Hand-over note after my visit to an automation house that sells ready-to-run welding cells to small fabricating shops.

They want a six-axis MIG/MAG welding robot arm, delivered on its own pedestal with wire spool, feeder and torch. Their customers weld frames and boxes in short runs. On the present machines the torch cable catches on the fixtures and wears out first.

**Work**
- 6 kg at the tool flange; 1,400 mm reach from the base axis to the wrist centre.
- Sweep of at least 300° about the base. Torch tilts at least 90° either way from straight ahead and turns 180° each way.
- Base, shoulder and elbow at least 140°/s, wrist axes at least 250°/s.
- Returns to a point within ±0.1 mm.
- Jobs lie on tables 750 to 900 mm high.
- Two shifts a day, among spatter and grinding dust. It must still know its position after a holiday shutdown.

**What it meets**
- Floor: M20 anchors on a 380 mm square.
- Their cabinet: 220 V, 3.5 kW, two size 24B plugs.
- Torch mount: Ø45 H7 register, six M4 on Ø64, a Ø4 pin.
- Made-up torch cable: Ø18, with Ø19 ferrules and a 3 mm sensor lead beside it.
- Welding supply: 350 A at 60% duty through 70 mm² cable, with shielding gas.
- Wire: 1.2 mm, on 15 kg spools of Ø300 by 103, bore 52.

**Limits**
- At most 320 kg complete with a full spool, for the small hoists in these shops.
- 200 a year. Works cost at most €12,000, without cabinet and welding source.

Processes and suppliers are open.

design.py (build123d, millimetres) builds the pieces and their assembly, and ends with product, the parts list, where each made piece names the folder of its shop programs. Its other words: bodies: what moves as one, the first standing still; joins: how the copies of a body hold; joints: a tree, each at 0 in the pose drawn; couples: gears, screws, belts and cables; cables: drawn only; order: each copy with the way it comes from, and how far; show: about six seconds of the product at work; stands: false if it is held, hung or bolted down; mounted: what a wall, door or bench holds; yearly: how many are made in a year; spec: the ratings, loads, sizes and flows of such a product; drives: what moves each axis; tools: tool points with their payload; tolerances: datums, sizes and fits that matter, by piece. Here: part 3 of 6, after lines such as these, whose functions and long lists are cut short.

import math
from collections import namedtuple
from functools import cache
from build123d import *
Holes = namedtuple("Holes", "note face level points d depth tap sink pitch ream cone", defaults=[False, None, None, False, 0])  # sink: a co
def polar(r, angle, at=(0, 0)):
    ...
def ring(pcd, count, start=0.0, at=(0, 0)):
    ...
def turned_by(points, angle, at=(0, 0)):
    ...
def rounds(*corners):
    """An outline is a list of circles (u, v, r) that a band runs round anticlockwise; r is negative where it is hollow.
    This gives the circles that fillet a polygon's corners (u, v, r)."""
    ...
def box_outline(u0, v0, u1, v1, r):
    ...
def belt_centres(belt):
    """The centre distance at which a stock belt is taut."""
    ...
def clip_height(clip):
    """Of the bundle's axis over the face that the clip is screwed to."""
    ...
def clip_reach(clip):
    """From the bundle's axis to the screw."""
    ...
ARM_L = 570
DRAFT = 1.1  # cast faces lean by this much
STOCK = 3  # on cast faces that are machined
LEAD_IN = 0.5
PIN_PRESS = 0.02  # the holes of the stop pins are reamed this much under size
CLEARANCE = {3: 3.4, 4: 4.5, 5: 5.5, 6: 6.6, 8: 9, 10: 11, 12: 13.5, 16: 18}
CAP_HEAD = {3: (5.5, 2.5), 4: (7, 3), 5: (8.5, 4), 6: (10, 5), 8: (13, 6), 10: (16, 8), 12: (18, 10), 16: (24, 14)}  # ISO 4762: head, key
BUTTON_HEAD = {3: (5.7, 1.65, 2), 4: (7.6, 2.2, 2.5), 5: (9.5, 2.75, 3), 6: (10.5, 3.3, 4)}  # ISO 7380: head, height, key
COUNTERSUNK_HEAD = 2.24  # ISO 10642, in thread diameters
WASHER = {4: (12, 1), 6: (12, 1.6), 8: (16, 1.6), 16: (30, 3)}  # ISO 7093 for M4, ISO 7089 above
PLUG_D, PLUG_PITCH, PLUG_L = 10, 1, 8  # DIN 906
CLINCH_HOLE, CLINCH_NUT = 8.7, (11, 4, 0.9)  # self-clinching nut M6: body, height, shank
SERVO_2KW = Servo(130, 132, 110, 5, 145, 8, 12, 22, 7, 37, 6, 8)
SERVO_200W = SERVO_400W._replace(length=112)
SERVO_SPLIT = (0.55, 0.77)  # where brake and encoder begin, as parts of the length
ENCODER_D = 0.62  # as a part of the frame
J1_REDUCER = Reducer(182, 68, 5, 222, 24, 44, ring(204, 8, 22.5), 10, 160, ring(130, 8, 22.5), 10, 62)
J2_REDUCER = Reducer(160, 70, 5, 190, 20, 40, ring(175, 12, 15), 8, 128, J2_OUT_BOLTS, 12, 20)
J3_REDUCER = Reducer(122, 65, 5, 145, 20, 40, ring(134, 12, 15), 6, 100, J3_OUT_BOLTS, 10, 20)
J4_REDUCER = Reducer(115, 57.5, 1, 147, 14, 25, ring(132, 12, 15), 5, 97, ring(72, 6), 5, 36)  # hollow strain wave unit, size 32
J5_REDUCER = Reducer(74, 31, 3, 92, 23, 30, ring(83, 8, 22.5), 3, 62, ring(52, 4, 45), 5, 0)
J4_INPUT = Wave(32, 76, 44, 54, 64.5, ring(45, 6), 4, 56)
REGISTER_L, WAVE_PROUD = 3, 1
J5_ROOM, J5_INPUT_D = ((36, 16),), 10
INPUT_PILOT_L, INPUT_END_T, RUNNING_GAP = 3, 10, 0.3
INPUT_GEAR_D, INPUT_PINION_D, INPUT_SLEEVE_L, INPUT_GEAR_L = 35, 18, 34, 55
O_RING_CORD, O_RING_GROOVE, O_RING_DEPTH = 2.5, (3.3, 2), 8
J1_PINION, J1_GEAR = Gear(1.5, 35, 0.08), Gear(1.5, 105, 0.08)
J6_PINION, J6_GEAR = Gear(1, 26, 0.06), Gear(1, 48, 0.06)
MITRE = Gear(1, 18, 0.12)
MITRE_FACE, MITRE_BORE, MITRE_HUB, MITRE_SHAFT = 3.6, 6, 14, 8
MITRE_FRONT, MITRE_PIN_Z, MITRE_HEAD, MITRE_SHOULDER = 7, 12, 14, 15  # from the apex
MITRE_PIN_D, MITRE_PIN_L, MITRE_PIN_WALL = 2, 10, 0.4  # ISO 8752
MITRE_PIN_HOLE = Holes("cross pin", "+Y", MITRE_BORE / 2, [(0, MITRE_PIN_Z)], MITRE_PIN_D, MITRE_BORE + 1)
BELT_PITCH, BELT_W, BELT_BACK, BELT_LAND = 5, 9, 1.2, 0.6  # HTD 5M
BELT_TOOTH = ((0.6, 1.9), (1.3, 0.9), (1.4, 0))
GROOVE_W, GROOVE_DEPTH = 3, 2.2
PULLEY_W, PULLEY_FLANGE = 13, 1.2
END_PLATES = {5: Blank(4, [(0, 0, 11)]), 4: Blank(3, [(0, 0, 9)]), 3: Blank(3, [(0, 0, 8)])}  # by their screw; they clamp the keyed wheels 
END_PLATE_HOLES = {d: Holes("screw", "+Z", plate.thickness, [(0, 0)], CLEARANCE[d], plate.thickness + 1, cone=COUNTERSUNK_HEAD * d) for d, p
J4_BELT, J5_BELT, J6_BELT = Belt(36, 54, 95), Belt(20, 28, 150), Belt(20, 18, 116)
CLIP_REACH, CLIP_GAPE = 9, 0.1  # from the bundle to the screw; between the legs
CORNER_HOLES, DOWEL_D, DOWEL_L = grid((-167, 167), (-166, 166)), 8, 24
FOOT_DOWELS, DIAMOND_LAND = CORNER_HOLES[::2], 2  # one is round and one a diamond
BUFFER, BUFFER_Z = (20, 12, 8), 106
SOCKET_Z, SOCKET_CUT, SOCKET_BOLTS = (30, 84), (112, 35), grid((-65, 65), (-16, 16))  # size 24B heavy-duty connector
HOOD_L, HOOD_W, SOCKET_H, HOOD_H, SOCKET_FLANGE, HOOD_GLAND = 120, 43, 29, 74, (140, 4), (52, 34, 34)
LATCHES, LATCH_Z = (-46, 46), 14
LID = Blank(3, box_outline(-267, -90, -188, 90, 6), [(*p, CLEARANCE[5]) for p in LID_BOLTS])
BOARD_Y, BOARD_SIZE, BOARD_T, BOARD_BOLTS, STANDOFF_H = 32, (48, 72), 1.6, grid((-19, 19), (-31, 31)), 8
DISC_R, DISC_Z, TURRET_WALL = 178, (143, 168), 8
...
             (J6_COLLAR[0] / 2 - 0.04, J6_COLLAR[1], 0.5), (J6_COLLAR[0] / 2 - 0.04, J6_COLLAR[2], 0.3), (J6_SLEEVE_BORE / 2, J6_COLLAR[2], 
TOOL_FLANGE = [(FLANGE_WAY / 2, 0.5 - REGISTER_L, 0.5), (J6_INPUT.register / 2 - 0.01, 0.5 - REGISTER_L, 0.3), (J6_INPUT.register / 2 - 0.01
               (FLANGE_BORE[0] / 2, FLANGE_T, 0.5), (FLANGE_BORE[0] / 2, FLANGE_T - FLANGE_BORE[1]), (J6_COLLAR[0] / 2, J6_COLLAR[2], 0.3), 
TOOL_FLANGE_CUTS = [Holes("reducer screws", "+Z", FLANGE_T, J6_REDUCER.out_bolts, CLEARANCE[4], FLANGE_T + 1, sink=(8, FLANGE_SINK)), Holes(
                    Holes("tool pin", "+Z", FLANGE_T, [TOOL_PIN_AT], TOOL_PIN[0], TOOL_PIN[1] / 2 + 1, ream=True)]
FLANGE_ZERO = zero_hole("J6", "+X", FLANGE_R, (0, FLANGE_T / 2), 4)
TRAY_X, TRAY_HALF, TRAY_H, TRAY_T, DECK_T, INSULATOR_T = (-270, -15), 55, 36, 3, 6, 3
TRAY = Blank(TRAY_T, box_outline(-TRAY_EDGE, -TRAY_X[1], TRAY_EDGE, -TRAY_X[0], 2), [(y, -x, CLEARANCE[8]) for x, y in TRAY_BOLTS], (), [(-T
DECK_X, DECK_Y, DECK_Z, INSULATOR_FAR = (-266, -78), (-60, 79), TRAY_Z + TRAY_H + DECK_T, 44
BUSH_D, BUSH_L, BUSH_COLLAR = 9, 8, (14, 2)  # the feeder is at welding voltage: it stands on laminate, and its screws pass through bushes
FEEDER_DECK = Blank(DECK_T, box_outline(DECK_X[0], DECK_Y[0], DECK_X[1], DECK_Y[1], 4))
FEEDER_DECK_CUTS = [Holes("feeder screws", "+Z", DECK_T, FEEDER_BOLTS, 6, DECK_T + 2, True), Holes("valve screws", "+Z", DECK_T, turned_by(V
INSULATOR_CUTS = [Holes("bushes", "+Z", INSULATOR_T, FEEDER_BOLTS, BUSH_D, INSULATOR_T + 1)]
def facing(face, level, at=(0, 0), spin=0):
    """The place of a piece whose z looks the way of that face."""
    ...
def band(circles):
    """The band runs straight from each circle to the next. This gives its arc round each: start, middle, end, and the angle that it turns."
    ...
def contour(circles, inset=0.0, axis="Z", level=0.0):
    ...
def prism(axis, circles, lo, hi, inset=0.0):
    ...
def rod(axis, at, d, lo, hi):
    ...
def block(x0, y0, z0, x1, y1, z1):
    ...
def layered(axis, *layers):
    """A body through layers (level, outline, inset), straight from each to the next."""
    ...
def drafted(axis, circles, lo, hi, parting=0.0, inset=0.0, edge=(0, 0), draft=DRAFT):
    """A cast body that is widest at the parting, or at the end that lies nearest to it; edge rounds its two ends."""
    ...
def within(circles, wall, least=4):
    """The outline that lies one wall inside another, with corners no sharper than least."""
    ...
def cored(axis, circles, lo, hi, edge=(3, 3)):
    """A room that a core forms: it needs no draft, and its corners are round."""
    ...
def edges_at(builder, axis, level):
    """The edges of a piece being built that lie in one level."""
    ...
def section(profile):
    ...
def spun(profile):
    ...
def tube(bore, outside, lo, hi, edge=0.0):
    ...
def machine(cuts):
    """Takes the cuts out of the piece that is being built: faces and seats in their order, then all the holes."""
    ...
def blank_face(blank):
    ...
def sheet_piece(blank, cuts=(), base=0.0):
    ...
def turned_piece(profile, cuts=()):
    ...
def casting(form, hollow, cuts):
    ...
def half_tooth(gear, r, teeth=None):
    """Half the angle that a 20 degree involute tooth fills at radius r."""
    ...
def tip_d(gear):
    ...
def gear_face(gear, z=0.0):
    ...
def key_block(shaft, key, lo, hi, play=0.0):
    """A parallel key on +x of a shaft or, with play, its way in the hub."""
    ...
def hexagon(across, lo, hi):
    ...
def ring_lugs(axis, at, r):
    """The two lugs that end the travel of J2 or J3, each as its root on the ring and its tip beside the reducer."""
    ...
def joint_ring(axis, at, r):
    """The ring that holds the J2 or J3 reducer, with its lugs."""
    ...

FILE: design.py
def overrun_relief(wall=0.0):
    return layered("Y", *[(y, OVERRUN_RELIEF, inset - wall * (1.4 if inset > 1 else 1)) for y, inset in OVERRUN_LAYERS])


def joint_room(at, reducer):
    return [cored("Y", [(*at, reducer.body / 2 - STOCK)], RING_Y - STOCK - 1, RING_FLOOR_Y, edge=(0, 3)), rod("Y", at, 44, RING_FLOOR_Y - 1, MOTOR_Y + STOCK + 1)]


def motor_relief(centres, r):
    return drafted("Y", [(*at, r + 8) for at in centres], MOTOR_Y + STOCK, 60, 60, draft=8)


@cache
def turret_form():
    wide = DISC_R + 4
    slab = lambda lo, hi: drafted("Y", box_outline(-250, lo, 250, hi, 5), -wide, wide)
    with BuildPart() as turret:
        add(rod("Z", (0, 0), 2 * DISC_R, 100, 200) & slab(*DISC_Z))
        add(rod("Z", (0, 0), 2 * HUB_R, 50, 200) & slab(HUB_Z - 5.5, 155))
        add(rod("Z", (0, 0), 2 * DISC_R, 100, 200) & drafted("Y", box_outline(-200, DOG_PAD[0], DOG_X + 10, 155, 3), -DOG_PAD[1], DOG_PAD[1]))  # pad of the dog
        add(prism("Z", [(J1_MOTOR_X, 0, LOBE_R), (-60, 0, LOBE_R + 25)], 50, 200) & slab(LOBE_Z, 156))  # room of the pinion
        add(drafted("Y", TURRET_SIDE, -wide, wide) & prism("Z", TURRET_PLAN, 100, 320))
        add(drafted("Y", NECK_SIDE, *NECK_Y, edge=(6, 6)))
        add(motor_relief([J2_AT, polar(100, 18, J2_AT)], J2_RELIEF_R), mode=Mode.SUBTRACT)
        add(joint_ring("J2", J2_AT, J2_RING_R))
    return turret.part


def grommet_place(lean=0):
    return Pos(*GROMMET_AT) * Rot(0, GROMMET_TILT, 0) * Rot(lean, 0, 0)


@cache
def turret_hollow():
    floor, pad = TURRET_FLOOR, J1_MOTOR_Z + 2
    with BuildPart() as hollow:
        add(drafted("Y", TURRET_ROOM, -200, 200) & cored("Z", within(TURRET_PLAN, TURRET_WALL + 0.5), floor, 320, edge=(3, 0)))
        add(prism("Z", box_outline(J1_MOTOR_X - J1_PAD_HALF, -J1_PAD_HALF, J1_MOTOR_X + J1_PAD_HALF, J1_PAD_HALF, 11), floor - 1, pad, 1.5), mode=Mode.SUBTRACT)
        add([rod("Z", p, ROOF_BOSS[0], ROOF_LOW - ROOF_BOSS[1], ROOF_LOW) for p in TOP_COVER_BOLTS[1]], mode=Mode.SUBTRACT)
        add(overrun_relief(TURRET_WALL - 1), mode=Mode.SUBTRACT)
        add([overrun_relief(), prism("Z", [(0, 0, GROMMET_NECK / 2 + 3.5), (0, -30, GROMMET_NECK / 2 + 3.5)], -24, -4).moved(grommet_place())])  # and room for the grommet's inner lip
        with BuildPart():  # the neck is hollow up to the J2 ring
            add(cored("Y", within(NECK_SIDE, TURRET_WALL + 1), NECK_Y[0] + TURRET_WALL, NECK_Y[1] - TURRET_WALL) & block(0, -100, floor + 1, 300, 100, 400))
            add([rod("Y", J2_AT, 2 * J2_RING_R + 14, -100, 100), *ring_lugs("J2", J2_AT, J2_RING_R)[::2]], mode=Mode.SUBTRACT)
        add(prism("Z", TURRET_HATCH, 240, ROOF_HIGH + ROOF_STOCK + 1))
        add(prism("Y", SIDE_HATCH, SIDE_Y - STOCK - 1, SIDE_Y + 20))
        add(prism("Z", [(0, 0, GROMMET_NECK / 2), (0, -30, GROMMET_NECK / 2)], -14, 10).moved(grommet_place()))  # the harness is laid in from the side
        add(spun([(0, HUB_Z - 7), (J1_REDUCER.body / 2 - STOCK, HUB_Z - 7), (J1_REDUCER.body / 2 - STOCK, HUB_Z + 27), (85, HUB_Z + 32), (85, GEAR_ROOM_Z, 3), (33, GEAR_ROOM_Z), (33, floor + 2), (0, floor + 2)]))
        add(rod("Z", (J1_MOTOR_X, 0), 60, LOBE_Z + 6, pad + 2))
        add(joint_room(J2_AT, J2_REDUCER))
    return hollow.part


def make_turret():
    return casting(turret_form(), turret_hollow(), [TRANSPORT_HOLES, *TURRET_CUTS, J2_INLET, TURRET_ZERO])


def make_clip_holder():
    return sheet_piece(CLIP_HOLDER, CLIP_HOLDER_CUTS)


def make_top_cover():
    return sheet_piece(TOP_COVER, base=TOP_COVER_BASE[0])


def make_window_shroud():
    (near, far), wall, clear = SHROUD_Y, SHROUD_WALL, ENCODER_D * SERVO_2KW.frame / 2 + 2
    corner = box_outline(-250, -150, J1_MOTOR_X + clear, clear, clear)  # the J1 encoder stands here
    with BuildPart() as shroud:
        add([cored("Y", SHROUD_SIDE, near, far, (SHROUD_R, SHROUD_R)), *[prism("Z", flange, roof - 2 * wall, roof) for roof, flange in SHROUD_FLANGES.items()]])
        add(cored("Y", within(SHROUD_SIDE, wall), near + wall, far - wall, (SHROUD_R - wall, SHROUD_R - wall)), mode=Mode.SUBTRACT)
        add([prism("Y", SHROUD_HEM, -100, 100), prism("Z", SHROUD_NOTCH, ROOF_LOW, 330), prism("Z", corner, 250, 330)], mode=Mode.SUBTRACT)
    return shroud.part


def make_side_cover():
    return sheet_piece(SIDE_COVER)


def make_socket_plate():
    return sheet_piece(SOCKET_PLATE, SOCKET_PLATE_CUTS)


def spur_gear(gear, profile, z, width, cuts=(), keyed=None):
    with BuildPart() as wheel:
        revolve(section(profile), Axis.Z)
        add(rod("Z", (0, 0), tip_d(gear) + 2, z, z + width), mode=Mode.SUBTRACT)
        extrude(gear_face(gear, z), amount=width, dir=(0, 0, 1))
        add(spun(bore_of(profile)), mode=Mode.SUBTRACT)
        if keyed:
            add(key_block(*keyed, -50, 50, 0.3), mode=Mode.SUBTRACT)
        machine(cuts)
    return wheel.part


def bore_of(profile):
    r, lo, hi = min(p[0] for p in profile), min(p[1] for p in profile), max(p[1] for p in profile)
    return [(0, lo), (r + LEAD_IN, lo), (r, lo + LEAD_IN), (r, hi - LEAD_IN), (r + LEAD_IN, hi), (0, hi)]


def make_j1_pinion():
    return spur_gear(J1_PINION, J1_PINION_BLANK, 0, J1_PINION_W, keyed=(SERVO_2KW.shaft, SERVO_2KW.key))


def make_j1_end_plate():
    return sheet_piece(END_PLATE)


def make_j1_centre_gear():
    return spur_gear(J1_GEAR, J1_GEAR_BLANK, 0, J1_GEAR_W, J1_GEAR_CUTS)


def make_spool_post():
    wide, deep, wall = POST_SECTION
    with BuildPart() as post:
        with BuildSketch():
            RectangleRounded(wide, deep, 2 * wall)
            RectangleRounded(wide - 2 * wall, deep - 2 * wall, wall, mode=Mode.SUBTRACT)
        extrude(amount=POST_L)
        machine(POST_CUTS)
    return post.part


def make_spool_plate():
    return sheet_piece(SPOOL_PLATE)


def make_guide_arm():
    return sheet_piece(GUIDE_ARM, base=GUIDE_ARM_BASE[0])


# ======== Lower arm


def arm_crown():
    """The flat top of the arm. Its straight runs are parallel to those of the arm's edge, so that the flanks between them flow."""
    headings = [Vector(*arc[2]) - Vector(*circle[:2]) for arc, circle in zip(band(ARM_EDGE), ARM_EDGE)]
    normals = [heading / circle[2] for heading, circle in zip(headings, ARM_EDGE)]
    circles = []
    for k, r in enumerate(ARM_CROWN_SIDES):
        ends, (a, b) = (ARM_CROWN_ENDS[k], ARM_CROWN_ENDS[1 - k]), normals[2 * k:2 * k + 2]
        da, db = (normal.dot(Vector(*end[:2])) + end[2] - r for normal, end in zip((a, b), ends))
        circles += [ends[0], ((da * b.Y - db * a.Y) / a.cross(b).Z, (db * a.X - da * b.X) / a.cross(b).Z, r)]
    return circles


def bumper_foot(axis, hub, side):
    stop = STOPS[axis]
    face = stop.angle + side * stop.half
    return polar(-BUMPER[1], face + side * 90, polar(stop.radius, face, hub)), face


def bumper_seats():
    """They lean with the draft of the lugs' flanks, which is that of the faces that they meet."""
    feet = [(*bumper_foot(axis, hub, side), side) for axis, hub in zip(STOPS, ARM_HUBS) for side in (1, -1)]
    return [facing("-Y", BUMPER_Y, foot, face + side * 90) * Rot(0, 90 + DRAFT, 0) for foot, face, side in feet]


def arm_lug(axis, hub):
    """Its outline, level with the bumpers."""
    feet = {side: bumper_foot(axis, hub, side) for side in (1, -1)}
    corner = lambda side, out, back=0: (*polar(back, feet[side][1] - side * 90, polar(out, feet[side][1], feet[side][0])), 3)
    inner, outer = -BUMPER[0] / 2 - 1, BUMPER[0] / 2 + 2
    return rounds(corner(-1, inner), corner(-1, outer), corner(-1, outer, 9), corner(1, outer, 9), corner(1, outer), corner(1, inner))


def lug_middle(axis, hub):
    return tuple(sum(pair) / 2 for pair in zip(*[bumper_foot(axis, hub, side)[0] for side in (1, -1)]))


@cache
def lower_arm_form():
    with BuildPart() as arm:
        add(layered("Y", (ARM_CROWN_Y, arm_crown(), 0), (ARM_EAVE_Y, ARM_EDGE, 2), (ARM_PART_Y, ARM_EDGE, 0), (ARM_BACK_Y, ARM_EDGE, 0.3)))
        for y, radius in ((ARM_CROWN_Y, ARM_CROWN_R), (ARM_EAVE_Y, ARM_EAVE_R), (ARM_BACK_Y, 5)):
            fillet(edges_at(arm, "Y", y), radius)
        for z, r in zip((0, ARM_L), ARM_PAD_R):  # faces that meet the reducers
            add(drafted("Y", [(0, z, r)], ARM_BACK_Y - 1, ARM_FACE_Y + STOCK, ARM_PART_Y, draft=10))
        for axis, hub in zip(STOPS, ARM_HUBS):
            add(drafted("Y", arm_lug(axis, hub), ARM_BACK_Y - 1, ARM_LUG_Y, ARM_PART_Y, (ARM_BACK_Y - 1 - BUMPER_Y) * math.tan(math.radians(DRAFT))))
        add([drafted("Y", [(*hub, ARM_RELIEF[0] / 2)], ARM_RELIEF[1], ARM_FACE_Y + STOCK + 1, 0, edge=(3, 0), draft=5) for hub in ARM_HUBS], mode=Mode.SUBTRACT)
        long, wide = SADDLE_PAD_SIZE
        for at, tilt in SADDLE_PADS:
            add(drafted("Y", turned_by(box_outline(-long / 2, -wide / 2, long / 2, wide / 2, 4), tilt, at), SADDLE_PAD_Y, ARM_CROWN_Y + 14, ARM_PART_Y, draft=10))
    return arm.part


@cache
def lower_arm_hollow():
    wall = ARM_WALL
    crown, eave, back = ARM_CROWN_Y + wall, ARM_EAVE_Y + wall / 2, ARM_BACK_Y - wall
    with BuildPart() as hollow:
        add(layered("Y", (crown, arm_crown(), wall / 2), (eave, ARM_EDGE, wall + 2.5), (back, ARM_EDGE, wall)))
        for y, radius in ((crown, ARM_CROWN_R - wall), (eave, ARM_EAVE_R - wall), (back, 4)):
            fillet(edges_at(hollow, "Y", y), radius)
        add(prism("Y", ARM_ROOM_ENDS, -200, 0) + prism("Z", ARM_THROAT, 30, ARM_L - 20), mode=Mode.INTERSECT)
        add([prism("Y", [(*lug_middle(axis, hub), tip), (*hub, root)], LUG_BACKING_Y, 0) for axis, hub, (tip, root) in zip(STOPS, ARM_HUBS, LUG_TONGUES)], mode=Mode.SUBTRACT)
        add([cored("Y", turned_by(box_outline(-YOKE_OUT - 2, -8, YOKE_OUT + 2, 8, 4), tilt, at), ARM_CROWN_Y, YOKE_Y, edge=(0, THROAT_EDGE_R)) for at, tilt in SADDLE_PADS],
            mode=Mode.SUBTRACT)  # bosses under the pads; the top one seats the yoke
        for outline, z, boss in zip(ARM_RECESSES, (0, ARM_L), ARM_BOSS_R):
            with BuildPart():
                add(drafted("Y", outline, SADDLE_PAD_Y - 1, RECESS_Y, SADDLE_PAD_Y - 1, inset=-1, edge=(0, 4)))
                add(drafted("Y", [(0, z, boss + 1)], BOSS_Y, RECESS_Y + 1, 0, draft=8), mode=Mode.SUBTRACT)
        fillet(ShapeList(edges_at(hollow, "Y", crown)).filter_by(GeomType.LINE).sort_by(Axis.Z)[0], THROAT_EDGE_R)  # the throat's lip at J2
    return hollow.part


def make_lower_arm():
    with BuildPart() as arm:
        add(casting(lower_arm_form(), lower_arm_hollow(), [JACK_HOLES, ARM_OUTLETS, *ARM_CUTS, *ARM_ZEROS]))
        with Locations(*bumper_seats()):
            machine([BUMPER_HOLE])
    return arm.part


def make_harness_yoke():
    return sheet_piece(YOKE, YOKE_CUTS)


# ======== Elbow


@cache
def elbow_form():
    with BuildPart() as elbow:
        add(drafted("Y", ELBOW_NECK, *ELBOW_NECK_Y, edge=(7, 7)))
        add(drafted("Y", box_outline(SHELF_X[0], J3_AT[1], SHELF_X[1] - 4, TRAY_Z + STOCK - 1, 5), SHELF_Y[0] + 2, MOTOR_Y + 2))
        add(drafted("Y", box_outline(SHELF_X[0], TRAY_Z - 19, SHELF_X[1], TRAY_Z + STOCK, 4), *SHELF_Y))  # shelf of the tray
        add(motor_relief([J3_AT], J3_RELIEF_R), mode=Mode.SUBTRACT)
        add(joint_ring("J3", J3_AT, J3_RING_R))
        add(rod("X", (0, 0), 2 * BARREL_R, 100, 260) & drafted("Y", box_outline(90, -100, BARREL_X[1] + 4.5, 100, 5), -100, 100))
        add(prism("X", BELT_CASE, 30, 115) & prism("Z", BELT_CASE_PLAN, -100, 100))
        add(drafted("Y", ELBOW_COVER_EDGE, ELBOW_COVER_Y - STOCK, 0, inset=-2.5))  # cable box
        add([Solid.make_cone(d / 2 + 1, d / 2 - 1, top - 70, Plane((x, 0, 70))) & drafted("Y", box_outline(0, 0, 200, top - 0.2, 3), -30, 30) for x, d, top in TOP_BOSSES])
        add([drafted("Y", ZERO_MARK, -BARREL_R - 3, -70, draft=3), drafted("Y", CASE_RIB, -BARREL_R - 7, -BARREL_R + 2, draft=8)])
        add(drafted("Y", turned_by(box_outline(-16, -13, 6, 13, 2), 0, ZERO_PLATES[1][1]), ZERO_PLATES[1][0], ELBOW_NECK_Y[0] + ELBOW_WALL))
    return elbow.part

@cache
def elbow_hollow():
    bore, (notch, reach), (floor, near, far) = J4_REDUCER.body - 2 * STOCK, PARTITION_NOTCH, CHAMBER_FLOOR
    with BuildPart() as hollow:
        with BuildPart():
            add(cored("Y", within(ELBOW_NECK, ELBOW_WALL + 1), ELBOW_NECK_Y[0] + ELBOW_WALL, ELBOW_NECK_Y[1] - ELBOW_WALL))
            add([rod("Y", J3_AT, 2 * J3_RING_R + 4, -100, 100), block(-50, -100, -93, CHAMBER_X[0] + 1, 100, 0), block(CHAMBER_X[1] - 1, -100, -110, 300, 100, 0)], mode=Mode.SUBTRACT)
            add(ring_lugs("J3", J3_AT, J3_RING_R)[::2], mode=Mode.SUBTRACT)
        add(rod("Y", *ELBOW_PORT, 0, ELBOW_NECK_Y[1] + 1))
        add(spun([(0, CHAMBER_X[0]), (CHAMBER_R, CHAMBER_X[0], 3), (CHAMBER_R, CHAMBER_X[1], 5), (58, CHAMBER_X[1]), (58, BARREL_X[1] + 6), (0, BARREL_X[1] + 6)]).moved(facing("+X", 0)))
        add(prism("X", J4_LUG, *J4_LUG_X) - rod("X", (0, 0), 2 * J4_LUG_R, 100, 200), mode=Mode.SUBTRACT)  # lug of the J4 stop
        add(prism("Y", ELBOW_WINDOW, ELBOW_COVER_Y - STOCK - 1, -36))
        with BuildPart(mode=Mode.SUBTRACT):  # partition, floor and the clip's bridge
            add(block(PARTITION_X[0], ELBOW_COVER_Y + 3, -BARREL_R, PARTITION_X[1], BARREL_R, BARREL_R))
            add([rod("X", (0, 0), 2 * J4_LUG_R, *PARTITION_X), prism("X", box_outline(-notch, -reach, notch, 0, 3), *PARTITION_X)], mode=Mode.SUBTRACT)
            add(spun(tube(2 * CHAMBER_R, 2 * (CHAMBER_R + floor), PARTITION_X[1] - 1, CHAMBER_X[1] + 1)).moved(facing("+X", 0)) & block(100, near, -100, 250, far, 0))
            add(cored("Z", CLIP_BRIDGE, -CLIP_BRIDGE_T, 0, edge=(2, 0)).moved(J4_CLIP_SEAT))
        add([cored("X", BELT_ROOM, BARREL_X[0] - 7, J4_PLATE_X - STOCK, edge=(0, 3)), cored("X", [(0, 0, 75.5)], 60, J4_WALL_X - STOCK, edge=(0, 2)), rod("X", (0, 0), bore, 90, CHAMBER_X[0] + 1)])
        add(prism("X", box_outline(J4_MOTOR_Y - 33, -32, J4_MOTOR_Y + 34, 32, 4), 60, 93))
        add(joint_room(J3_AT, J3_REDUCER))
    return hollow.part


def make_elbow_housing():
    with BuildPart() as elbow:
        add(casting(elbow_form(), elbow_hollow(), [*ELBOW_CUTS, J4_HOLES, ELBOW_ZERO]))
        with Locations(J4_CLIP_SEAT):
            machine([J4_CLIP_HOLE])
    return elbow.part


def make_zero_plate():
    (x0, y), (x1, _) = ZERO_LINE
    with BuildPart() as plate:
        extrude(blank_face(ZERO_PLATE), amount=ZERO_PLATE.thickness, dir=(0, 0, 1))
        add(block(x0, y - 0.1, ZERO_PLATE.thickness - 0.3, x1, y + 0.1, ZERO_PLATE.thickness), mode=Mode.SUBTRACT)  # engraved
    return plate.part


def make_elbow_cover():
    return sheet_piece(ELBOW_COVER, ELBOW_COVER_CUTS)


def make_belt_cover():
    return sheet_piece(BELT_COVER, BELT_COVER_CUTS)


def make_cable_hood():
    r, half = HOOD_R, SLEEVE_D / 2 + HOOD_WALL + 0.5
    with BuildPart() as hood:
        extrude(Face(contour([(0, 0, r), (HOOD_REACH - 9, -r + 7, 7), (HOOD_REACH - 9, r - 7, 7)])), amount=HOOD_WALL + 1, dir=(0, 0, 1))
        add(drafted("Z", [(0, 0, 25), (HOOD_REACH - 4, -half + 2, 4), (HOOD_REACH - 4, half - 2, 4)], 1, HOOD_RISE, edge=(0, 3.2)))
        add(prism("Z", [(0, 0, 25 - HOOD_WALL - 1)], -1, HOOD_RISE - HOOD_WALL), mode=Mode.SUBTRACT)
        add(rod("X", (0, HOOD_RISE / 2 + 1), SLEEVE_D + 1, 0, HOOD_REACH + 5), mode=Mode.SUBTRACT)
        with Locations(*[(u, v, HOOD_WALL + 1) for u, v in HOOD_BOLTS]):
            Hole(CLEARANCE[3] / 2 + 0.1)
    return hood.part


def make_j4_motor_plate():
    return sheet_piece(J4_PLATE, J4_PLATE_CUTS)


def tooth_r(teeth):
    return teeth * BELT_PITCH / math.tau - BELT_LAND


def belt_grooves(teeth, lo, hi):
    floor = tooth_r(teeth) - GROOVE_DEPTH + GROOVE_W / 2
    groove = prism("Z", [(floor, 0, GROOVE_W / 2), (floor + 3, 0, GROOVE_W / 2)], lo, hi)
    return [groove.rotate(Axis.Z, 360 * k / teeth) for k in range(teeth)]


def make_j4_pulley():
    with BuildPart() as pulley:
        revolve(section(j4_pulley_blank()), Axis.Z)
        add(belt_grooves(J4_BELT.driven, -1, J4_PULLEY_W + 1), mode=Mode.SUBTRACT)
        machine(J4_PULLEY_CUTS)
    return pulley.part


def j4_pulley_blank():
    bore, seat, outside = J4_REDUCER.bore / 2, J4_INPUT.end / 2 + 0.01, tooth_r(J4_BELT.driven)
    return [(bore, J4_PULLEY_RECESS), (seat, J4_PULLEY_RECESS), (seat, 0, LEAD_IN), (outside, 0), (outside, J4_PULLEY_W), (bore, J4_PULLEY_W, 0.3)]


@cache
def make_end_plate(screw):
    return sheet_piece(END_PLATES[screw], [END_PLATE_HOLES[screw]])


def make_j4_sleeve():
    return turned_piece(J4_SLEEVE, J4_SLEEVE_CUTS)


def make_j4_shaft():
    return turned_piece(J4_SHAFT, [*J4_SHAFT_CUTS, J4_PIN_HOLE])


def make_lead_guide():
    """Its cradle sits on the waist of the J4 shaft, and its slit spigot lines the way through the hub."""
    (at, d), half = HUB_WAY, LEAD_PITCH + 0.1
    with BuildPart() as guide:
        add(prism("Z", TIE_PATH, -CRADLE_L, 0) & block(-CRADLE_HALF, 0, -CRADLE_L, CRADLE_HALF, 60, 0))
        add([rod("Z", (0, 0), J4_WAIST[0], -CRADLE_L, 0), prism("X", box_outline(at[1] - WRIST_LEAD / 2, -40, 60, 10, 1), -half, half)], mode=Mode.SUBTRACT)
        fillet(guide.faces().sort_by(Axis.Z)[0].edges().filter_by(GeomType.LINE).filter_by(lambda edge: abs(edge.center().X) < half + 0.01), 1)
        add(spun([(0, 0), (d / 2 - 0.25, 0), (d / 2 - 0.25, CRADLE_SPIGOT, LEAD_IN), (0, CRADLE_SPIGOT)]).moved(Pos(*at)))
        add([prism("Z", [(side * LEAD_PITCH / 2, at[1], half - LEAD_PITCH / 2) for side in (-1, 1)], 0, CRADLE_SPIGOT), block(-3.7, at[1], 0, 3.7, 60, CRADLE_SPIGOT)], mode=Mode.SUBTRACT)
    return guide.part


def make_j4_seal_ring():
    return turned_piece(SEAL_RING, SEAL_RING_CUTS)


def make_feeder_tray():
    return sheet_piece(TRAY)


def make_feeder_deck():
    return sheet_piece(FEEDER_DECK, FEEDER_DECK_CUTS)


def make_feeder_insulator():
    with BuildPart() as insulator:
        with BuildSketch():
            with Locations((DECK_X[0], DECK_Y[0])):
                Rectangle(DECK_X[1] - DECK_X[0], INSULATOR_FAR - DECK_Y[0], align=Align.MIN)
        extrude(amount=INSULATOR_T)
        machine(INSULATOR_CUTS)
    return insulator.part


# ======== Forearm


@cache
def forearm_form():
    top = BEAM_OUT + STOCK
    with BuildPart() as forearm:
        add(layered("X", *[(x, box_outline(-wide, -high, wide, high, r), 0) for x, wide, high, r in FOREARM_ROWS]) & drafted("Y", FOREARM_ARCH, -top, top, inset=-1))
        add(rod("X", (0, 0), 2 * NECK_R + 1, 230, ROOT_X - 3) & drafted("Y", box_outline(FOREARM_X - 7.5, -90, ROOT_X + 20, 90, 5), -top, top))
        add(drafted("Y", FOREARM_BROW, -52, 52, edge=(4, 4)))
        add(drafted("Y", COVER_EDGE, -top, top, inset=-1.5))
        for side, motor, bolts in ((1, J5_MOTOR, J5_PLATE_BOLTS), (-1, J6_MOTOR, J6_PLATE_BOLTS)):
            span = lambda a, b: sorted((side * a, side * b))
            with BuildPart(mode=Mode.SUBTRACT):  # room of the belt, with the bosses that stand in it
                add(drafted("Y", COVER_EDGE, *span(BEAM_FLOOR, top + 1), side * 100, BEAM_RIM, (2.5, 0)[::side], draft=2))
                add([drafted("Y", [(*p, 6.2), (*wall, 7)], *span(BEAM_FLOOR - 1, top + 2), draft=2) for p, wall in COVER_BOSSES], mode=Mode.SUBTRACT)
                add([drafted("Y", [(*p, 6)], *span(BEAM_FLOOR - 1, PLATE_Y + STOCK - 1), draft=5) for p in turned_by(bolts, 0, motor)], mode=Mode.SUBTRACT)
                if side < 0:
                    add(drafted("Y", [(*J5_AT, 45.5)], *span(BEAM_FLOOR - 1, STOCK - CAP_Y), draft=5), mode=Mode.SUBTRACT)
    return forearm.part


@cache
def forearm_hollow():
    with BuildPart() as hollow:
        add(prism("Z", FORK_PLAN, -120, 150) & prism("Y", FORK_SIDE, -80, 80))  # between the beams
        add([rod("Y", J5_AT, 2 * J5_BOSS[0], J5_BOSS[1], 70), rod("Y", J5_PIN_AT, J5_PIN_BOSS, J5_PIN_Y, 70)], mode=Mode.SUBTRACT)
        add(rod("X", (0, 0), FOREARM_BORE, FOREARM_X - 9, ROOT_X + STOCK + 1))
        add(cored("Y", MOTOR_ROOM, 1 - BEAM_IN, BEAM_IN - 1))
        add([cored("Y", pocket, -half, half, edge=(1.5, 1.5)) for half, pocket in FOREARM_POCKETS.items()])
        add(prism("Y", motor_window(J5_MOTOR, SERVO_200W), 40, BEAM_FLOOR + 1))
        add(prism("Y", motor_window(J6_MOTOR, SERVO_200W), -BEAM_FLOOR - 1, -40))
        add([prism("Y", hatch, *sorted((side * 40, side * (BEAM_FLOOR + 1)))) for side, hatch in HATCHES.items()])
        add([rod("Y", J5_AT, J5_REDUCER.body - 2 * STOCK, 0, BEAM_FLOOR + 1), rod("Y", J5_AT, CAP_BORE - 2 * STOCK, CAP_Y - STOCK - 1, 0)])
    return hollow.part


def motor_window(at, servo):
    half = servo.frame / 2 + 1.5
    return box_outline(at[0] - half - SLOT_L / 2, at[1] - half, at[0] + half + SLOT_L / 2, at[1] + half, 3)


def make_forearm():
    return casting(forearm_form(), forearm_hollow(), [*FIXTURE_HOLES, *FOREARM_CUTS, FOREARM_ZERO])


@cache
def cover_form(side):
    high, wide = COVER_LEDGE
    with BuildPart() as cover:
        add(layered("Y", (-2 * side, COVER_EDGE, -0.3), (side * high, COVER_EDGE, 0.1), (side * (high + 1), COVER_EDGE, wide), (side * COVER_H, within(COVER_EDGE, COVER_CROWN, 6), 0)))
        fillet(cover.faces().sort_by(Axis.Y)[-1 if side > 0 else 0].edges(), 4)
    return cover.part


@cache
def cover_hollow(side):
    high, wide = COVER_LEDGE
    with BuildPart() as hollow:
        add(layered("Y", (-3 * side, COVER_EDGE, COVER_WALL), (side * 2, COVER_EDGE, COVER_WALL + 0.4), (side * (high - 1), COVER_EDGE, COVER_WALL + wide - 0.4),
                    (side * (COVER_H - COVER_WALL), within(COVER_EDGE, COVER_CROWN + 2.5), 0)))
        fillet(hollow.faces().sort_by(Axis.Y)[-1 if side > 0 else 0].edges(), 2)
        add([drafted("Y", [(*p, 6.5), (*wall, 7)], *sorted((-4 * side, side * COVER_H)), side * 100, draft=2.5) for p, wall in COVER_BOSSES], mode=Mode.SUBTRACT)
    return hollow.part


def forearm_cover(side):
    return casting(cover_form(side), cover_hollow(side), cover_cuts(side))


def make_near_cover():
    return forearm_cover(-1)


def make_far_cover():
    return forearm_cover(1)


def make_j5_motor_plate():
    return sheet_piece(J5_PLATE, J5_PLATE_CUTS)


def make_j6_motor_plate():
    return sheet_piece(J6_PLATE, J6_PLATE_CUTS)


def make_j5_bearing_cap():
    return turned_piece(BEARING_CAP, BEARING_CAP_CUTS)


# ======== Wrist


@cache
def wrist_form():
    (low, high), (r, top) = WRIST_RING_Z, WRIST_SHOULDER
    cheek = prism("Y", [(0, 0, CHEEK_R), (-CHEEK_R + 6, high - 10, 6), (CHEEK_R - 6, high - 10, 6)], -70, 70)
    with BuildPart() as wrist:
        add(spun([(0, low - 8), (WRIST_R, low - 8), (WRIST_R, high), (r, top), (r - 4, top + 2.5), (0, top + 2.5)]) & drafted("X", box_outline(-80, low - 4.5, 80, top + 1, 3), -70, 70))
        add([cheek & prism("Z", plan, high - 8, 50) for plan in CHEEK_PLANS])
    return wrist.part


@cache
def wrist_hollow():
    return drafted("Z", [(0, 0, 40)], WRIST_RING_Z[0] - 6, CEILING_Z - STOCK, -200, edge=(0, 4))


def make_wrist_housing():
    return casting(wrist_form(), wrist_hollow(), [*WRIST_CUTS, *WRIST_PORTS, *MITRE_OUTLET, WRIST_ZERO])


def make_j5_trunnion():
    return turned_piece(TRUNNION, TRUNNION_CUTS)


def make_trunnion_shim():
    return sheet_piece(TRUNNION_SHIM)


def spacer_profile(length):
    return tube(MITRE_SHAFT + 0.2, SPACER_OD, 0, length)


def make_upright_spacer():
    return turned_piece(spacer_profile(UPRIGHT_SPACER_L))


def make_pulley_spacer():
    return turned_piece(spacer_profile(PULLEY_SPACER_L))


def make_cross_spacer():
    return turned_piece(CROSS_SPACER)


def mitre_shaft_profile(length):
    nose, shaft = MITRE_BORE / 2 - 0.01, MITRE_SHAFT / 2
    return [(0, MITRE_FRONT), (nose, MITRE_FRONT, 0.4), (nose, MITRE_HEAD), (SPACER_OD / 2, MITRE_HEAD), (SPACER_OD / 2, MITRE_SHOULDER), (shaft, MITRE_SHOULDER), (shaft, length, 0.4), (0, length)]


def mitre_shaft_cuts(length):
    return [Holes("end screw", "+Z", length, [(0, 0)], 3, 8, True)]


def key_outline(length):
    return [(0, length - KEY_FROM_END + side * (KEY_L - KEY_W) / 2, KEY_W / 2) for side in (-1, 1)]


def mitre_shaft(length):
    with BuildPart() as shaft:
        revolve(section(mitre_shaft_profile(length)), Axis.Z)
        add(prism("X", key_outline(length), MITRE_SHAFT / 2 - KEYWAY_DEPTH, MITRE_SHAFT), mode=Mode.SUBTRACT)
        machine([*mitre_shaft_cuts(length), MITRE_PIN_HOLE])
    return shaft.part


def make_cross_shaft():
    return mitre_shaft(CROSS_SHAFT_L)


def make_upright_shaft():
    return mitre_shaft(UPRIGHT_SHAFT_L)


def make_j6_pinion():
    return spur_gear(J6_PINION, J6_PINION_BLANK, 0, J6_GEAR_W, keyed=(MITRE_SHAFT, KEY_W))


def make_j6_gear():
    return spur_gear(J6_GEAR, J6_GEAR_BLANK, 0, J6_GEAR_W, J6_GEAR_CUTS)


def make_j6_sleeve():
    return turned_piece(J6_SLEEVE)

def make_tool_flange():
    return turned_piece(TOOL_FLANGE, [*TOOL_FLANGE_CUTS, FLANGE_ZERO])


def make_j6_ring():
    return turned_piece(J6_RING, [*J6_RING_CUTS, J6_RING_ZERO])


# ======== Bought: drives. A motor's flange lies on z = 0 with its shaft up; a reducer's output face lies on z = 0 and looks up.


def servo_section(servo):
    """The body of a motor: its corners are cut back for the heads of the flange screws."""
    half = servo.frame / 2
    cut = (servo.pcd / 2 - CAP_HEAD[servo.screw][0] / 2 - 0.8) * math.sqrt(2) - half
    return rounds(*[p for angle in range(0, 360, 90) for p in turned_by([(half, cut, 1.5), (cut, half, 1.5)], angle)])


def rotor_profile(servo, gap=0.0):
    neck, core, back = servo.shaft / 2 + 2 + gap, 0.3 * servo.frame + gap, 6 - SERVO_SPLIT[0] * servo.length - gap
    return [(0, back), (core, back), (core, gap - servo.flange), (neck, gap - servo.flange), (neck, servo.shoulder), (0, servo.shoulder)]


@cache
def make_servo_stator(servo):
    with BuildPart() as stator:
        with BuildSketch():
            RectangleRounded(servo.frame, servo.frame, servo.frame / 20)
            with Locations(*ring(servo.pcd, 4, 45)):
                Circle(CLEARANCE[servo.screw] / 2, mode=Mode.SUBTRACT)
        extrude(amount=-servo.flange)
        add(prism("Z", servo_section(servo), -SERVO_SPLIT[0] * servo.length, -servo.flange))
        add(spun(tube(0, servo.pilot - 0.03, -1, servo.spigot, LEAD_IN)))
        add(spun(rotor_profile(servo, RUNNING_GAP)), mode=Mode.SUBTRACT)
    return stator.part


@cache
def make_servo_brake(servo):
    with BuildPart() as brake:
        add(prism("Z", servo_section(servo), *[-share * servo.length for share in SERVO_SPLIT[::-1]], 0.5))
    return brake.part


def servo_socket(servo):
    return 0, 0.47 * servo.frame, -(1 + SERVO_SPLIT[1]) / 2 * servo.length


@cache
def make_servo_encoder(servo):
    _, reach, z = servo_socket(servo)
    with BuildPart() as encoder:
        add(spun(tube(0, ENCODER_D * servo.frame, -servo.length, -SERVO_SPLIT[1] * servo.length, 1)))
        add(rod("Y", (0, z), 0.17 * servo.frame + 3, 0, reach))  # one keyed socket for power, brake and encoder
    return encoder.part


@cache
def make_servo_rotor(servo):
    with BuildPart() as rotor:
        revolve(section(rotor_profile(servo)), Axis.Z)
        add(spun([(0, servo.shoulder), (servo.shaft / 2, servo.shoulder), (servo.shaft / 2, servo.reach, LEAD_IN), (0, servo.reach)]))
        add(key_block(servo.shaft, servo.key, servo.shoulder + 1, servo.reach - 1))
        add(rod("Z", (0, 0), servo.end_screw, servo.reach - end_thread(servo), servo.reach), mode=Mode.SUBTRACT)
    return rotor.part


def end_thread(servo):
    return 2.5 * servo.end_screw + 2


def main_bearing(reducer, gap=0.0):
    """The collar by which the output runs in the case."""
    return spun(tube(reducer.output - 2, reducer.output + 6 + 2 * gap, -0.6 * reducer.length - gap, -0.3 * reducer.length + gap))


def o_ring_z(reducer):
    return -reducer.flange_to - O_RING_DEPTH


def make_reducer_case(reducer, sealed=False):
    bore, body, flange = reducer.output / 2 + RUNNING_GAP, reducer.body / 2 - 0.015, reducer.flange / 2
    nose = [(body, -reducer.flange_from), (body, -reducer.setback, LEAD_IN)] if reducer.flange_from > reducer.setback else []
    with BuildPart() as case:
        revolve(section([(bore, -reducer.setback), (bore, -reducer.length), (body, -reducer.length, LEAD_IN), (body, -reducer.flange_to), (flange, -reducer.flange_to), (flange, -reducer.flange_from, LEAD_IN), *nose]), Axis.Z)
        add(main_bearing(reducer, RUNNING_GAP), mode=Mode.SUBTRACT)
        add([rod("Z", p, CLEARANCE[reducer.bolt], -reducer.flange_to, 0) for p in reducer.bolts], mode=Mode.SUBTRACT)
        if sealed:
            wide, deep = O_RING_GROOVE
            add(spun(tube(reducer.body - 2 * deep, reducer.body, o_ring_z(reducer) - wide / 2, o_ring_z(reducer) + wide / 2)), mode=Mode.SUBTRACT)
    return case.part


def output_thread(reducer):
    return 2 * reducer.out_bolt + 3


def input_bearing(d, depth, gap=0.0):
    """The collar by which an input runs in the output."""
    return spun(tube(d - 2, d + 4 + 2 * gap, -depth - 7 - gap, -depth - 2 + gap))


def make_reducer_output(reducer, room, carries_input=True, passage=None):
    """room: the diameters that the input needs inside it, each with the depth where it begins."""
    with BuildPart() as output:
        revolve(section(tube(reducer.bore, reducer.output - 0.03, -reducer.length, 0, LEAD_IN)), Axis.Z)
        add(main_bearing(reducer))
        add([spun(tube(0, d + 2 * RUNNING_GAP, -reducer.length - 1, RUNNING_GAP - depth)) for d, depth in room], mode=Mode.SUBTRACT)
        if carries_input:
            add(input_bearing(*room[0], RUNNING_GAP / 3), mode=Mode.SUBTRACT)
        add([rod("Z", p, reducer.out_bolt, -output_thread(reducer), 0) for p in reducer.out_bolts], mode=Mode.SUBTRACT)
        if passage:
            (x, y), d = passage
            add(rod("Z", (x, -y), d, -reducer.length, 0), mode=Mode.SUBTRACT)
    return output.part


def wave_floor(reducer):
    """The output of a strain wave unit turns in its housing above this level."""
    return 2 - reducer.flange_to


def make_wave_housing(reducer, wave):
    bore, room, body, flange = wave.shaft / 2 + RUNNING_GAP, reducer.output / 2 + RUNNING_GAP, reducer.body / 2 - 0.015, reducer.flange / 2
    with BuildPart() as housing:
        revolve(section([(bore, -reducer.length), (body, -reducer.length, 0.8), (body, -reducer.flange_to), (flange, -reducer.flange_to), (flange, -reducer.flange_from), (body, -reducer.flange_from),
                         (body, -reducer.setback, 0.8), (room, -reducer.setback), (room, wave_floor(reducer)), (bore, wave_floor(reducer))]), Axis.Z)
        add([rod("Z", p, CLEARANCE[reducer.bolt], -reducer.flange_to, 0) for p in reducer.bolts], mode=Mode.SUBTRACT)
    return housing.part


def wave_threads(reducer):
    """Every second one of the twelve is used."""
    return [*reducer.out_bolts, *turned_by(reducer.out_bolts, 30)]


def make_wave_output(reducer, wave):
    with BuildPart() as output:
        revolve(section(tube(wave.shaft + 2 * RUNNING_GAP, reducer.output, wave_floor(reducer) + RUNNING_GAP, 0, LEAD_IN)), Axis.Z)
        add([rod("Z", (0, 0), wave.register, -REGISTER_L, 0), *[rod("Z", p, reducer.out_bolt, -1.5 * reducer.out_bolt, 0) for p in wave_threads(reducer)]], mode=Mode.SUBTRACT)
    return output.part


def make_wave_input(reducer, wave):
    bore, back = reducer.bore / 2, -reducer.length - RUNNING_GAP
    with BuildPart() as shaft:
        revolve(section([(bore, -wave.depth), (wave.end / 2, -wave.depth, 0.3), (wave.end / 2, back), (wave.shaft / 2, back), (wave.shaft / 2, WAVE_PROUD, LEAD_IN), (bore, WAVE_PROUD, LEAD_IN)]), Axis.Z)
        add([rod("Z", p, wave.bolt, -wave.depth, 1.5 * wave.bolt - wave.depth) for p in wave.bolts], mode=Mode.SUBTRACT)
    return shaft.part


def hollow_room(reducer, hollow):
    return (hollow.tube, reducer.length / 2), (hollow.end, hollow.depth - INPUT_END_T)


def make_hollow_input(reducer, hollow):
    bore, face = reducer.bore / 2, -hollow.depth
    with BuildPart() as shaft:
        revolve(section([(bore, -reducer.length / 2), (bore, face - INPUT_PILOT_L), (hollow.pilot / 2, face - INPUT_PILOT_L, 0.3), (hollow.pilot / 2, face), (hollow.end / 2, face),
                         (hollow.end / 2, face + INPUT_END_T), (hollow.tube / 2, face + INPUT_END_T), (hollow.tube / 2, -reducer.length / 2)]), Axis.Z)
        add(input_bearing(*hollow_room(reducer, hollow)[0]))
        add([rod("Z", p, hollow.bolt, face, face + INPUT_END_T - 0.5) for p in hollow.bolts], mode=Mode.SUBTRACT)
    return shaft.part


def gear_room(servo):
    """The input gear and the head of its draw bolt, as depths under the output face."""
    shoulder = MOTOR_Y - OUTPUT_Y - servo.shoulder
    return (INPUT_GEAR_D, shoulder - INPUT_SLEEVE_L - 1), (INPUT_PINION_D, shoulder - INPUT_GEAR_L - 10)


@cache
def make_input_gear(servo):
    """It comes with its reducer and sits on the motor's shaft; the seal runs on its sleeve."""
    bore, draw, floor = servo.shaft / 2 + 0.01, CLEARANCE[servo.end_screw] / 2, servo.reach - servo.shoulder + 1
    with BuildPart() as gear:
        revolve(section([(bore, 0, LEAD_IN), (INPUT_GEAR_D / 2, 0), (INPUT_GEAR_D / 2, INPUT_SLEEVE_L, 1.5), (INPUT_PINION_D / 2, INPUT_SLEEVE_L), (INPUT_PINION_D / 2, INPUT_GEAR_L, 1),
                         (draw, INPUT_GEAR_L), (draw, floor), (bore, floor)]), Axis.Z)
        add(key_block(servo.shaft, servo.key, 0, floor, 0.3), mode=Mode.SUBTRACT)
    return gear.part


def make_j5_input():
    shaft, (wide, depth), seat = J5_INPUT_D, J5_ROOM[0], J5_FACE_Y - BELT_Y + PULLEY_W / 2
    end = seat - PULLEY_W + 0.5
    with BuildPart() as generator:
        revolve(section([(0, -depth), (wide / 2, -depth), (wide / 2, -J5_REDUCER.length), (shaft / 2 + 2, -J5_REDUCER.length), (shaft / 2 + 2, seat), (shaft / 2, seat), (shaft / 2, end, LEAD_IN), (0, end)]), Axis.Z)
        add([input_bearing(wide, depth), key_block(shaft, 3, end + 1, seat - 1)])
        add(rod("Z", (0, 0), 4, end, end + 11), mode=Mode.SUBTRACT)
    return generator.part


@cache
def make_pulley(teeth, bore, key, open_face=False):
    """Its middle plane lies on z = 0; a groove and the keyway lie on +x. The belt slides onto an open face, which has no flange."""
    half, r = PULLEY_W / 2, tooth_r(teeth)
    lane = half - PULLEY_FLANGE
    front = [(r, half)] if open_face else [(r, lane), (r + 2.5, lane), (r + 2.5, half)]
    with BuildPart() as pulley:
        revolve(section([(bore / 2 + 0.01, -half, 0.3), (r + 2.5, -half), (r + 2.5, -lane), (r, -lane), *front, (bore / 2 + 0.01, half, 0.3)]), Axis.Z)
        add([*belt_grooves(teeth, -lane, half if open_face else lane), key_block(bore, key, -half, half, 0.3)], mode=Mode.SUBTRACT)
    return pulley.part


def belt_runs(belt):
    """Pitch radii, the slant of the straight runs, and their length."""
    r1, r2 = (n * BELT_PITCH / math.tau for n in belt[:2])
    slant = math.asin((r1 - r2) / belt_centres(belt))
    return r1, r2, slant, belt_centres(belt) * math.cos(slant)


def make_belt(belt):
    """The driver lies on the origin and the driven pulley on +x."""
    (r1, r2, slant, run), centres = belt_runs(belt), belt_centres(belt)
    wrap = r2 * (math.pi - 2 * slant)

    def point(s, out):  # s clockwise along the pitch line from the top of the driver
        if s < run:
            return polar(s, -math.degrees(slant), polar(r1 + out, 90 - math.degrees(slant)))
        if s < run + wrap:
            return polar(r2 + out, 90 - math.degrees(slant + (s - run) / r2), (centres, 0))
        if s < 2 * run + wrap:
            return polar(s - run - wrap, 180 + math.degrees(slant), polar(r2 + out, math.degrees(slant) - 90, (centres, 0)))
        return polar(r1 + out, math.degrees(slant - (s - 2 * run - wrap) / r1) - 90)

    tooth = [(-u, depth) for u, depth in BELT_TOOTH[::-1]] + list(BELT_TOOTH)
    inside = [(*point((k + 0.5) * BELT_PITCH + u, 0.04 - BELT_LAND - depth), -BELT_W / 2) for k in range(belt.teeth) for u, depth in tooth]
    with BuildPart() as band:
        extrude(Face(contour([(0, 0, r1 + BELT_BACK), (centres, 0, r2 + BELT_BACK)], level=-BELT_W / 2), [Wire.make_polygon(inside)]), amount=BELT_W, dir=(0, 0, 1))
    return band.part


@cache
def make_mitre_gear(phase):
    """The apex of its cone lies on the origin. Its hub is cross-drilled along y; phase: the angle of its first tooth."""
    pitch_r, slope = MITRE.module * MITRE.teeth / 2, math.sqrt(0.5)
    cone, inner = pitch_r / slope, 1 - MITRE_FACE * slope / pitch_r
    on_back = lambda height: ((cone + height) * slope, 2 * pitch_r - (cone + height) * slope)
    flank = [(on_back(h)[0] / on_back(h)[1], math.degrees(half_tooth(MITRE, cone + h, MITRE.teeth / slope)) / slope) for h in (-1.25, -0.6, 0, 0.5, 1)]
    outline = [polar(r, phase + 360 * k / MITRE.teeth + side * half) for k in range(MITRE.teeth) for side in (-1, 1) for r, half in flank[::-side]]
    tip, root = on_back(1.1), on_back(-1.25)
    with BuildPart() as gear:
        revolve(section([(MITRE_BORE / 2, MITRE_FRONT), (root[0] * inner, MITRE_FRONT), (tip[0] * inner, tip[1] * inner), tip, (MITRE_HUB / 2, 2 * pitch_r - MITRE_HUB / 2),
                         (MITRE_HUB / 2, MITRE_HEAD), (MITRE_BORE / 2, MITRE_HEAD, 0.3)]), Axis.Z)
        add(Solid.make_loft([Wire.make_polygon([(u * z, v * z, z) for u, v in outline]) for z in (4, MITRE_HEAD + 1)], ruled=True), mode=Mode.INTERSECT)
        add(rod("Y", (0, MITRE_PIN_Z), MITRE_PIN_D, -MITRE_HUB, MITRE_HUB), mode=Mode.SUBTRACT)
    return gear.part


# ======== Bought: bearings, seals and fastenings


def race_d(bearing):
    return bearing.bore + 0.33 * (bearing.outside - bearing.bore)


@cache
def make_inner_ring(bearing):
    return turned_piece(tube(bearing.bore, race_d(bearing), 0, bearing.width, 0.3))


@cache
def make_outer_ring(bearing):
    """With the balls and their shields, which stand back from its faces."""
    shield, ring_r, w = race_d(bearing) / 2 + 0.05, (bearing.outside + bearing.bore - race_d(bearing)) / 2, bearing.width
    return turned_piece([(shield, 0.4), (ring_r, 0.4), (ring_r, 0), (bearing.outside / 2, 0, 0.3), (bearing.outside / 2, w, 0.3), (ring_r, w), (ring_r, w - 0.4), (shield, w - 0.4)])


@cache
def make_shaft_seal(seal):
    """Its air side lies on z = 0."""
    r, rim, w = seal.bore / 2, seal.outside / 2, seal.width
    return turned_piece([(r + 0.22 * w, 0), (rim, 0, 0.6), (rim, w, 0.6), (rim - 0.25 * w, w), (rim - 0.25 * w, 0.28 * w), (r + 0.36 * w, 0.28 * w), (r + 0.36 * w, 0.95 * w), (r + 0.2 * w, 0.95 * w),
                         (r, 0.75 * w), (r, 0.68 * w), (r + 0.2 * w, 0.28 * w)])


def o_ring_bore(reducer):
    return reducer.body - 2 * O_RING_GROOVE[1]


def make_o_ring(bore):
    with BuildPart() as o_ring:
        Torus((bore + O_RING_CORD) / 2, O_RING_CORD / 2)
    return o_ring.part


@cache
def make_screw(standard, d, length):
    head, high, key = BUTTON_HEAD[d] if standard == "ISO7380" else (CAP_HEAD[d][0], d, CAP_HEAD[d][1])
    crown = [(head / 2, 0.15 * high), (0.45 * head, 0.4 * high), (0.27 * head, high)] if standard == "ISO7380" else [(head / 2, high, d / 10)]
    with BuildPart() as screw:
        revolve(section([(0, -length), (d / 2, -length, min(0.12 * d, 0.6)), (d / 2, 0), (head / 2, 0), *crown, (0, high)]), Axis.Z)
        add(hexagon(key, 0.45 * high, high), mode=Mode.SUBTRACT)
    return screw.part


@cache
def make_countersunk_screw(d, length):
    head = COUNTERSUNK_HEAD * d
    with BuildPart() as screw:
        revolve(section([(0, -length), (d / 2, -length, d / 10), (d / 2, (d - head) / 2), (head / 2, 0), (0, 0)]), Axis.Z)
        add(hexagon(BUTTON_HEAD[d][2], -0.44 * d, 0), mode=Mode.SUBTRACT)
    return screw.part


@cache
def make_set_screw(d, length):
    with BuildPart() as screw:
        revolve(section([(0, -length), (d / 2, -length, d / 10), (d / 2, 0), (0, 0)]), Axis.Z)
        add(hexagon(d / 2, -0.4 * length, 0), mode=Mode.SUBTRACT)
    return screw.part


def make_clinch_nut():
    body, high, shank = CLINCH_NUT
    return turned_piece([(3, -shank), (CLINCH_HOLE / 2, -shank), (CLINCH_HOLE / 2, 0), (body / 2, 0), (body / 2, high), (3, high)])


def make_spring_pin():
    with BuildPart() as pin:
        revolve(section(tube(MITRE_PIN_D - 2 * MITRE_PIN_WALL, MITRE_PIN_D, -MITRE_PIN_L / 2, MITRE_PIN_L / 2, 0.1)), Axis.Z)
        add(block(0, -0.12, -MITRE_PIN_L, MITRE_PIN_D, 0.12, MITRE_PIN_L), mode=Mode.SUBTRACT)
    return pin.part


@cache
def make_washer(d):
    outside, thick = WASHER[d]
    return turned_piece(tube(d * 1.0625, outside, 0, thick))


def make_upright_shim():
    return turned_piece(tube(UPRIGHT_SHIM.bore + 0.05, UPRIGHT_SHIM.outside, 0, UPRIGHT_SHIM.width))


def make_dowel(d, length):
    return turned_piece(tube(0, d, 0, length, d / 10))


def make_diamond_pin():
    """Its upper half bears on two lands, at +y and -y."""
    r, land = DOWEL_D / 2, DIAMOND_LAND / 2
    with BuildPart() as pin:
        add([make_dowel(DOWEL_D - 0.01, DOWEL_L), spun(tube(0, DOWEL_D + PIN_PRESS, 0, DOWEL_L / 2, LEAD_IN))])
        add([prism("Z", rounds(*turned_by([(land - 0.3, r + 0.3, 0.1), (r - 1, 0, 0.1), (land - 0.3, -r - 0.3, 0.1), (2 * r, -r - 0.3, 0.1), (2 * r, r + 0.3, 0.1)], angle)), DOWEL_L / 2, DOWEL_L)
             for angle in (0, 180)], mode=Mode.SUBTRACT)
    return pin.part


def make_wave_washer(size):
    """With three waves, at its working height."""
    outside, inside, sheet, high = size
    edge = lambda d: Edge.make_spline([(*polar(d / 2, a), (high - sheet) * (1 + math.cos(math.radians(3 * a))) / 2) for a in range(0, 360, 10)], periodic=True)
    with BuildPart() as washer:
        extrude(Face.make_surface_from_curves(edge(inside), edge(outside)), amount=sheet, dir=(0, 0, 1))
    return washer.part


def make_key():
    with BuildPart() as piece:
        add(prism("X", key_outline(KEY_FROM_END), MITRE_SHAFT / 2 - KEYWAY_DEPTH, MITRE_SHAFT / 2 - KEYWAY_DEPTH + KEY_W))
    return piece.part


def make_grease_plug():
    with BuildPart() as plug:
        revolve(section(tube(0, PLUG_D, -PLUG_L, 0, 0.6)), Axis.Z)
        add(hexagon(5, -4, 0), mode=Mode.SUBTRACT)
    return plug.part


def make_buffer():
    with BuildPart() as buffer:
        Box(*BUFFER, align=(Align.CENTER, Align.CENTER, Align.MAX))
    return buffer.part


def make_bumper():
    (d, long), (stud, deep) = BUMPER, BUMPER_STUD
    return turned_piece([(0, -deep), (stud / 2, -deep, 0.8), (stud / 2, 0), (d / 2, 0), (d / 2, long, 2), (0, long)])


def make_stop_sleeve(bore, outside, length):
    return turned_piece(tube(bore + 0.05, outside, 0, length))


def make_insulating_bush():
    collar, thick = BUSH_COLLAR
    return turned_piece([(3.1, -BUSH_L), (BUSH_D / 2 - 0.1, -BUSH_L, 0.3), (BUSH_D / 2 - 0.1, 0), (collar / 2, 0), (collar / 2, thick), (3.1, thick)])


def make_thin_nut():
    with BuildPart() as nut:
        add(hexagon(18, 0, 6))
        add(rod("Z", (0, 0), 12, 0, 6), mode=Mode.SUBTRACT)
    return nut.part


def make_standoff():
    with BuildPart() as standoff:
        add([hexagon(5.5, 0, STANDOFF_H), rod("Z", (0, 0), 3, -LID.thickness, 0)])
        add(rod("Z", (0, 0), 3, 2, STANDOFF_H), mode=Mode.SUBTRACT)
    return standoff.part


def make_saddle(bore):
    r, t, end = bore / 2, SADDLE_T, SADDLE_PITCH / 2 + 6.5
    with BuildPart() as saddle:
        add([block(-end, -SADDLE_W / 2, 0, end, SADDLE_W / 2, t), block(-r - t, -SADDLE_W / 2, 0, r + t, SADDLE_W / 2, r + 0.2), rod("Y", (0, r + 0.2), 2 * (r + t), -SADDLE_W / 2, SADDLE_W / 2) & block(-end, -end, r, end, end, end)])
        add(prism("Y", [(0, -r, r + 0.1), (0, r + 0.2, r + 0.1)], -SADDLE_W, SADDLE_W), mode=Mode.SUBTRACT)
        add([rod("Z", p, CLEARANCE[6], 0, t) for p in ring(SADDLE_PITCH, 2)], mode=Mode.SUBTRACT)
    return saddle.part


@cache
def make_clip_band(clip):
    """Its lower leg lies on z = 0, the bundle runs along y, and the screw stands at +x."""
    t, high, end = clip.sheet, clip_height(clip), clip_reach(clip) + clip.band / 2
    loop, knee, upper = high - t / 2, 1.5 + t / 2, 1.5 * t + CLIP_GAPE
    fall = math.degrees(math.asin((high - upper - knee) / (loop + knee)))
    knee_at = polar(loop + knee, -fall, (0, high))
    with BuildPart() as strip:
        with BuildLine(Plane.XZ) as path:
            Line((end, t / 2), (0, t / 2))
            CenterArc((0, high), loop, -90, -270 - fall)
            CenterArc(knee_at, knee, 180 - fall, 90 + fall)
            Line((knee_at[0], upper), (end, upper))
        with BuildSketch(Plane(facing("-X", end, (0, t / 2)))):
            Rectangle(clip.band, t)
        sweep(path=path.line)
        add(rod("Z", (clip_reach(clip), 0), clip.screw + 0.4, -1, 3 * t), mode=Mode.SUBTRACT)
        fillet(strip.edges().filter_by(Axis.Z).group_by(Axis.X)[-1], 0.4 * clip.band)
    return strip.part


@cache
def make_clip_liner(clip):
    with BuildPart() as liner:
        with BuildSketch(Plane.YZ):
            with Locations((0, clip.sheet + clip.liner / 2)):
                Rectangle(clip.band + 2.4, clip.liner)
        revolve(axis=Axis((0, 0, clip_height(clip)), (0, 1, 0)), revolution_arc=300)
    return liner.part


def make_cable_tie():
    """As it is drawn round the J4 shaft and the lead guide."""
    wide, thick = TIE_SECTION
    with BuildPart() as tie:
        extrude(Face(contour(TIE_PATH, -thick), [contour(TIE_PATH)]), amount=wide / 2, both=True)
        add(block(-J4_WAIST[0] / 2 - 5.6, -4, -3.9, -J4_WAIST[0] / 2 - 0.1, 4, 3.9))  # head
    return tie.part


# ======== Bought: electrics


def make_panel_socket():
    """Bulkhead housing with its insert and its two locking levers."""
    long, thick = SOCKET_FLANGE
    with BuildPart() as socket:
        add([prism("Z", box_outline(-long / 2, -HOOD_W / 2, long / 2, HOOD_W / 2, 3), 0, thick), prism("Z", box_outline(-HOOD_L / 2, -HOOD_W / 2, HOOD_L / 2, HOOD_W / 2, 4), thick, SOCKET_H)])
        add(prism("Z", box_outline(-SOCKET_CUT[0] / 2, -SOCKET_CUT[1] / 2, SOCKET_CUT[0] / 2, SOCKET_CUT[1] / 2, 3), -12, SOCKET_H + 10, 1))
        for u in LATCHES:
            add([block(u - 7, side * (HOOD_W / 2 + 1) - 1, 10, u + 7, side * (HOOD_W / 2 + 1) + 1, SOCKET_H + 20) for side in (-1, 1)])
            add(rod("Y", (u, SOCKET_H + LATCH_Z), 5.1, -HOOD_W, HOOD_W), mode=Mode.SUBTRACT)
        add([rod("Z", p, CLEARANCE[4], 0, thick) for p in SOCKET_BOLTS], mode=Mode.SUBTRACT)
    return socket.part


def make_plug_hood():
    z, across, long = HOOD_GLAND
    with BuildPart() as hood:
        add(prism("Z", box_outline(-HOOD_L / 2, -HOOD_W / 2, HOOD_L / 2, HOOD_W / 2, 4), 0, HOOD_H))
        fillet(hood.faces().sort_by(Axis.Z)[-1].edges(), 3)
        add([hexagon(across, 0, 8).moved(facing("+X", HOOD_L / 2, (0, z))), spun([(0, 8), (across / 2 - 1, 8), (across / 2 - 1, long, 4), (0, long)]).moved(facing("+X", HOOD_L / 2, (0, z)))])  # side gland
        add([rod("Y", (u, LATCH_Z), 5, -HOOD_W / 2 - 0.5, HOOD_W / 2 + 0.5) for u in LATCHES])  # the levers catch on these pins
        add(prism("Z", box_outline(-SOCKET_CUT[0] / 2, -SOCKET_CUT[1] / 2, SOCKET_CUT[0] / 2, SOCKET_CUT[1] / 2, 3), 0, HOOD_H - 4, 0.9), mode=Mode.SUBTRACT)
    return hood.part
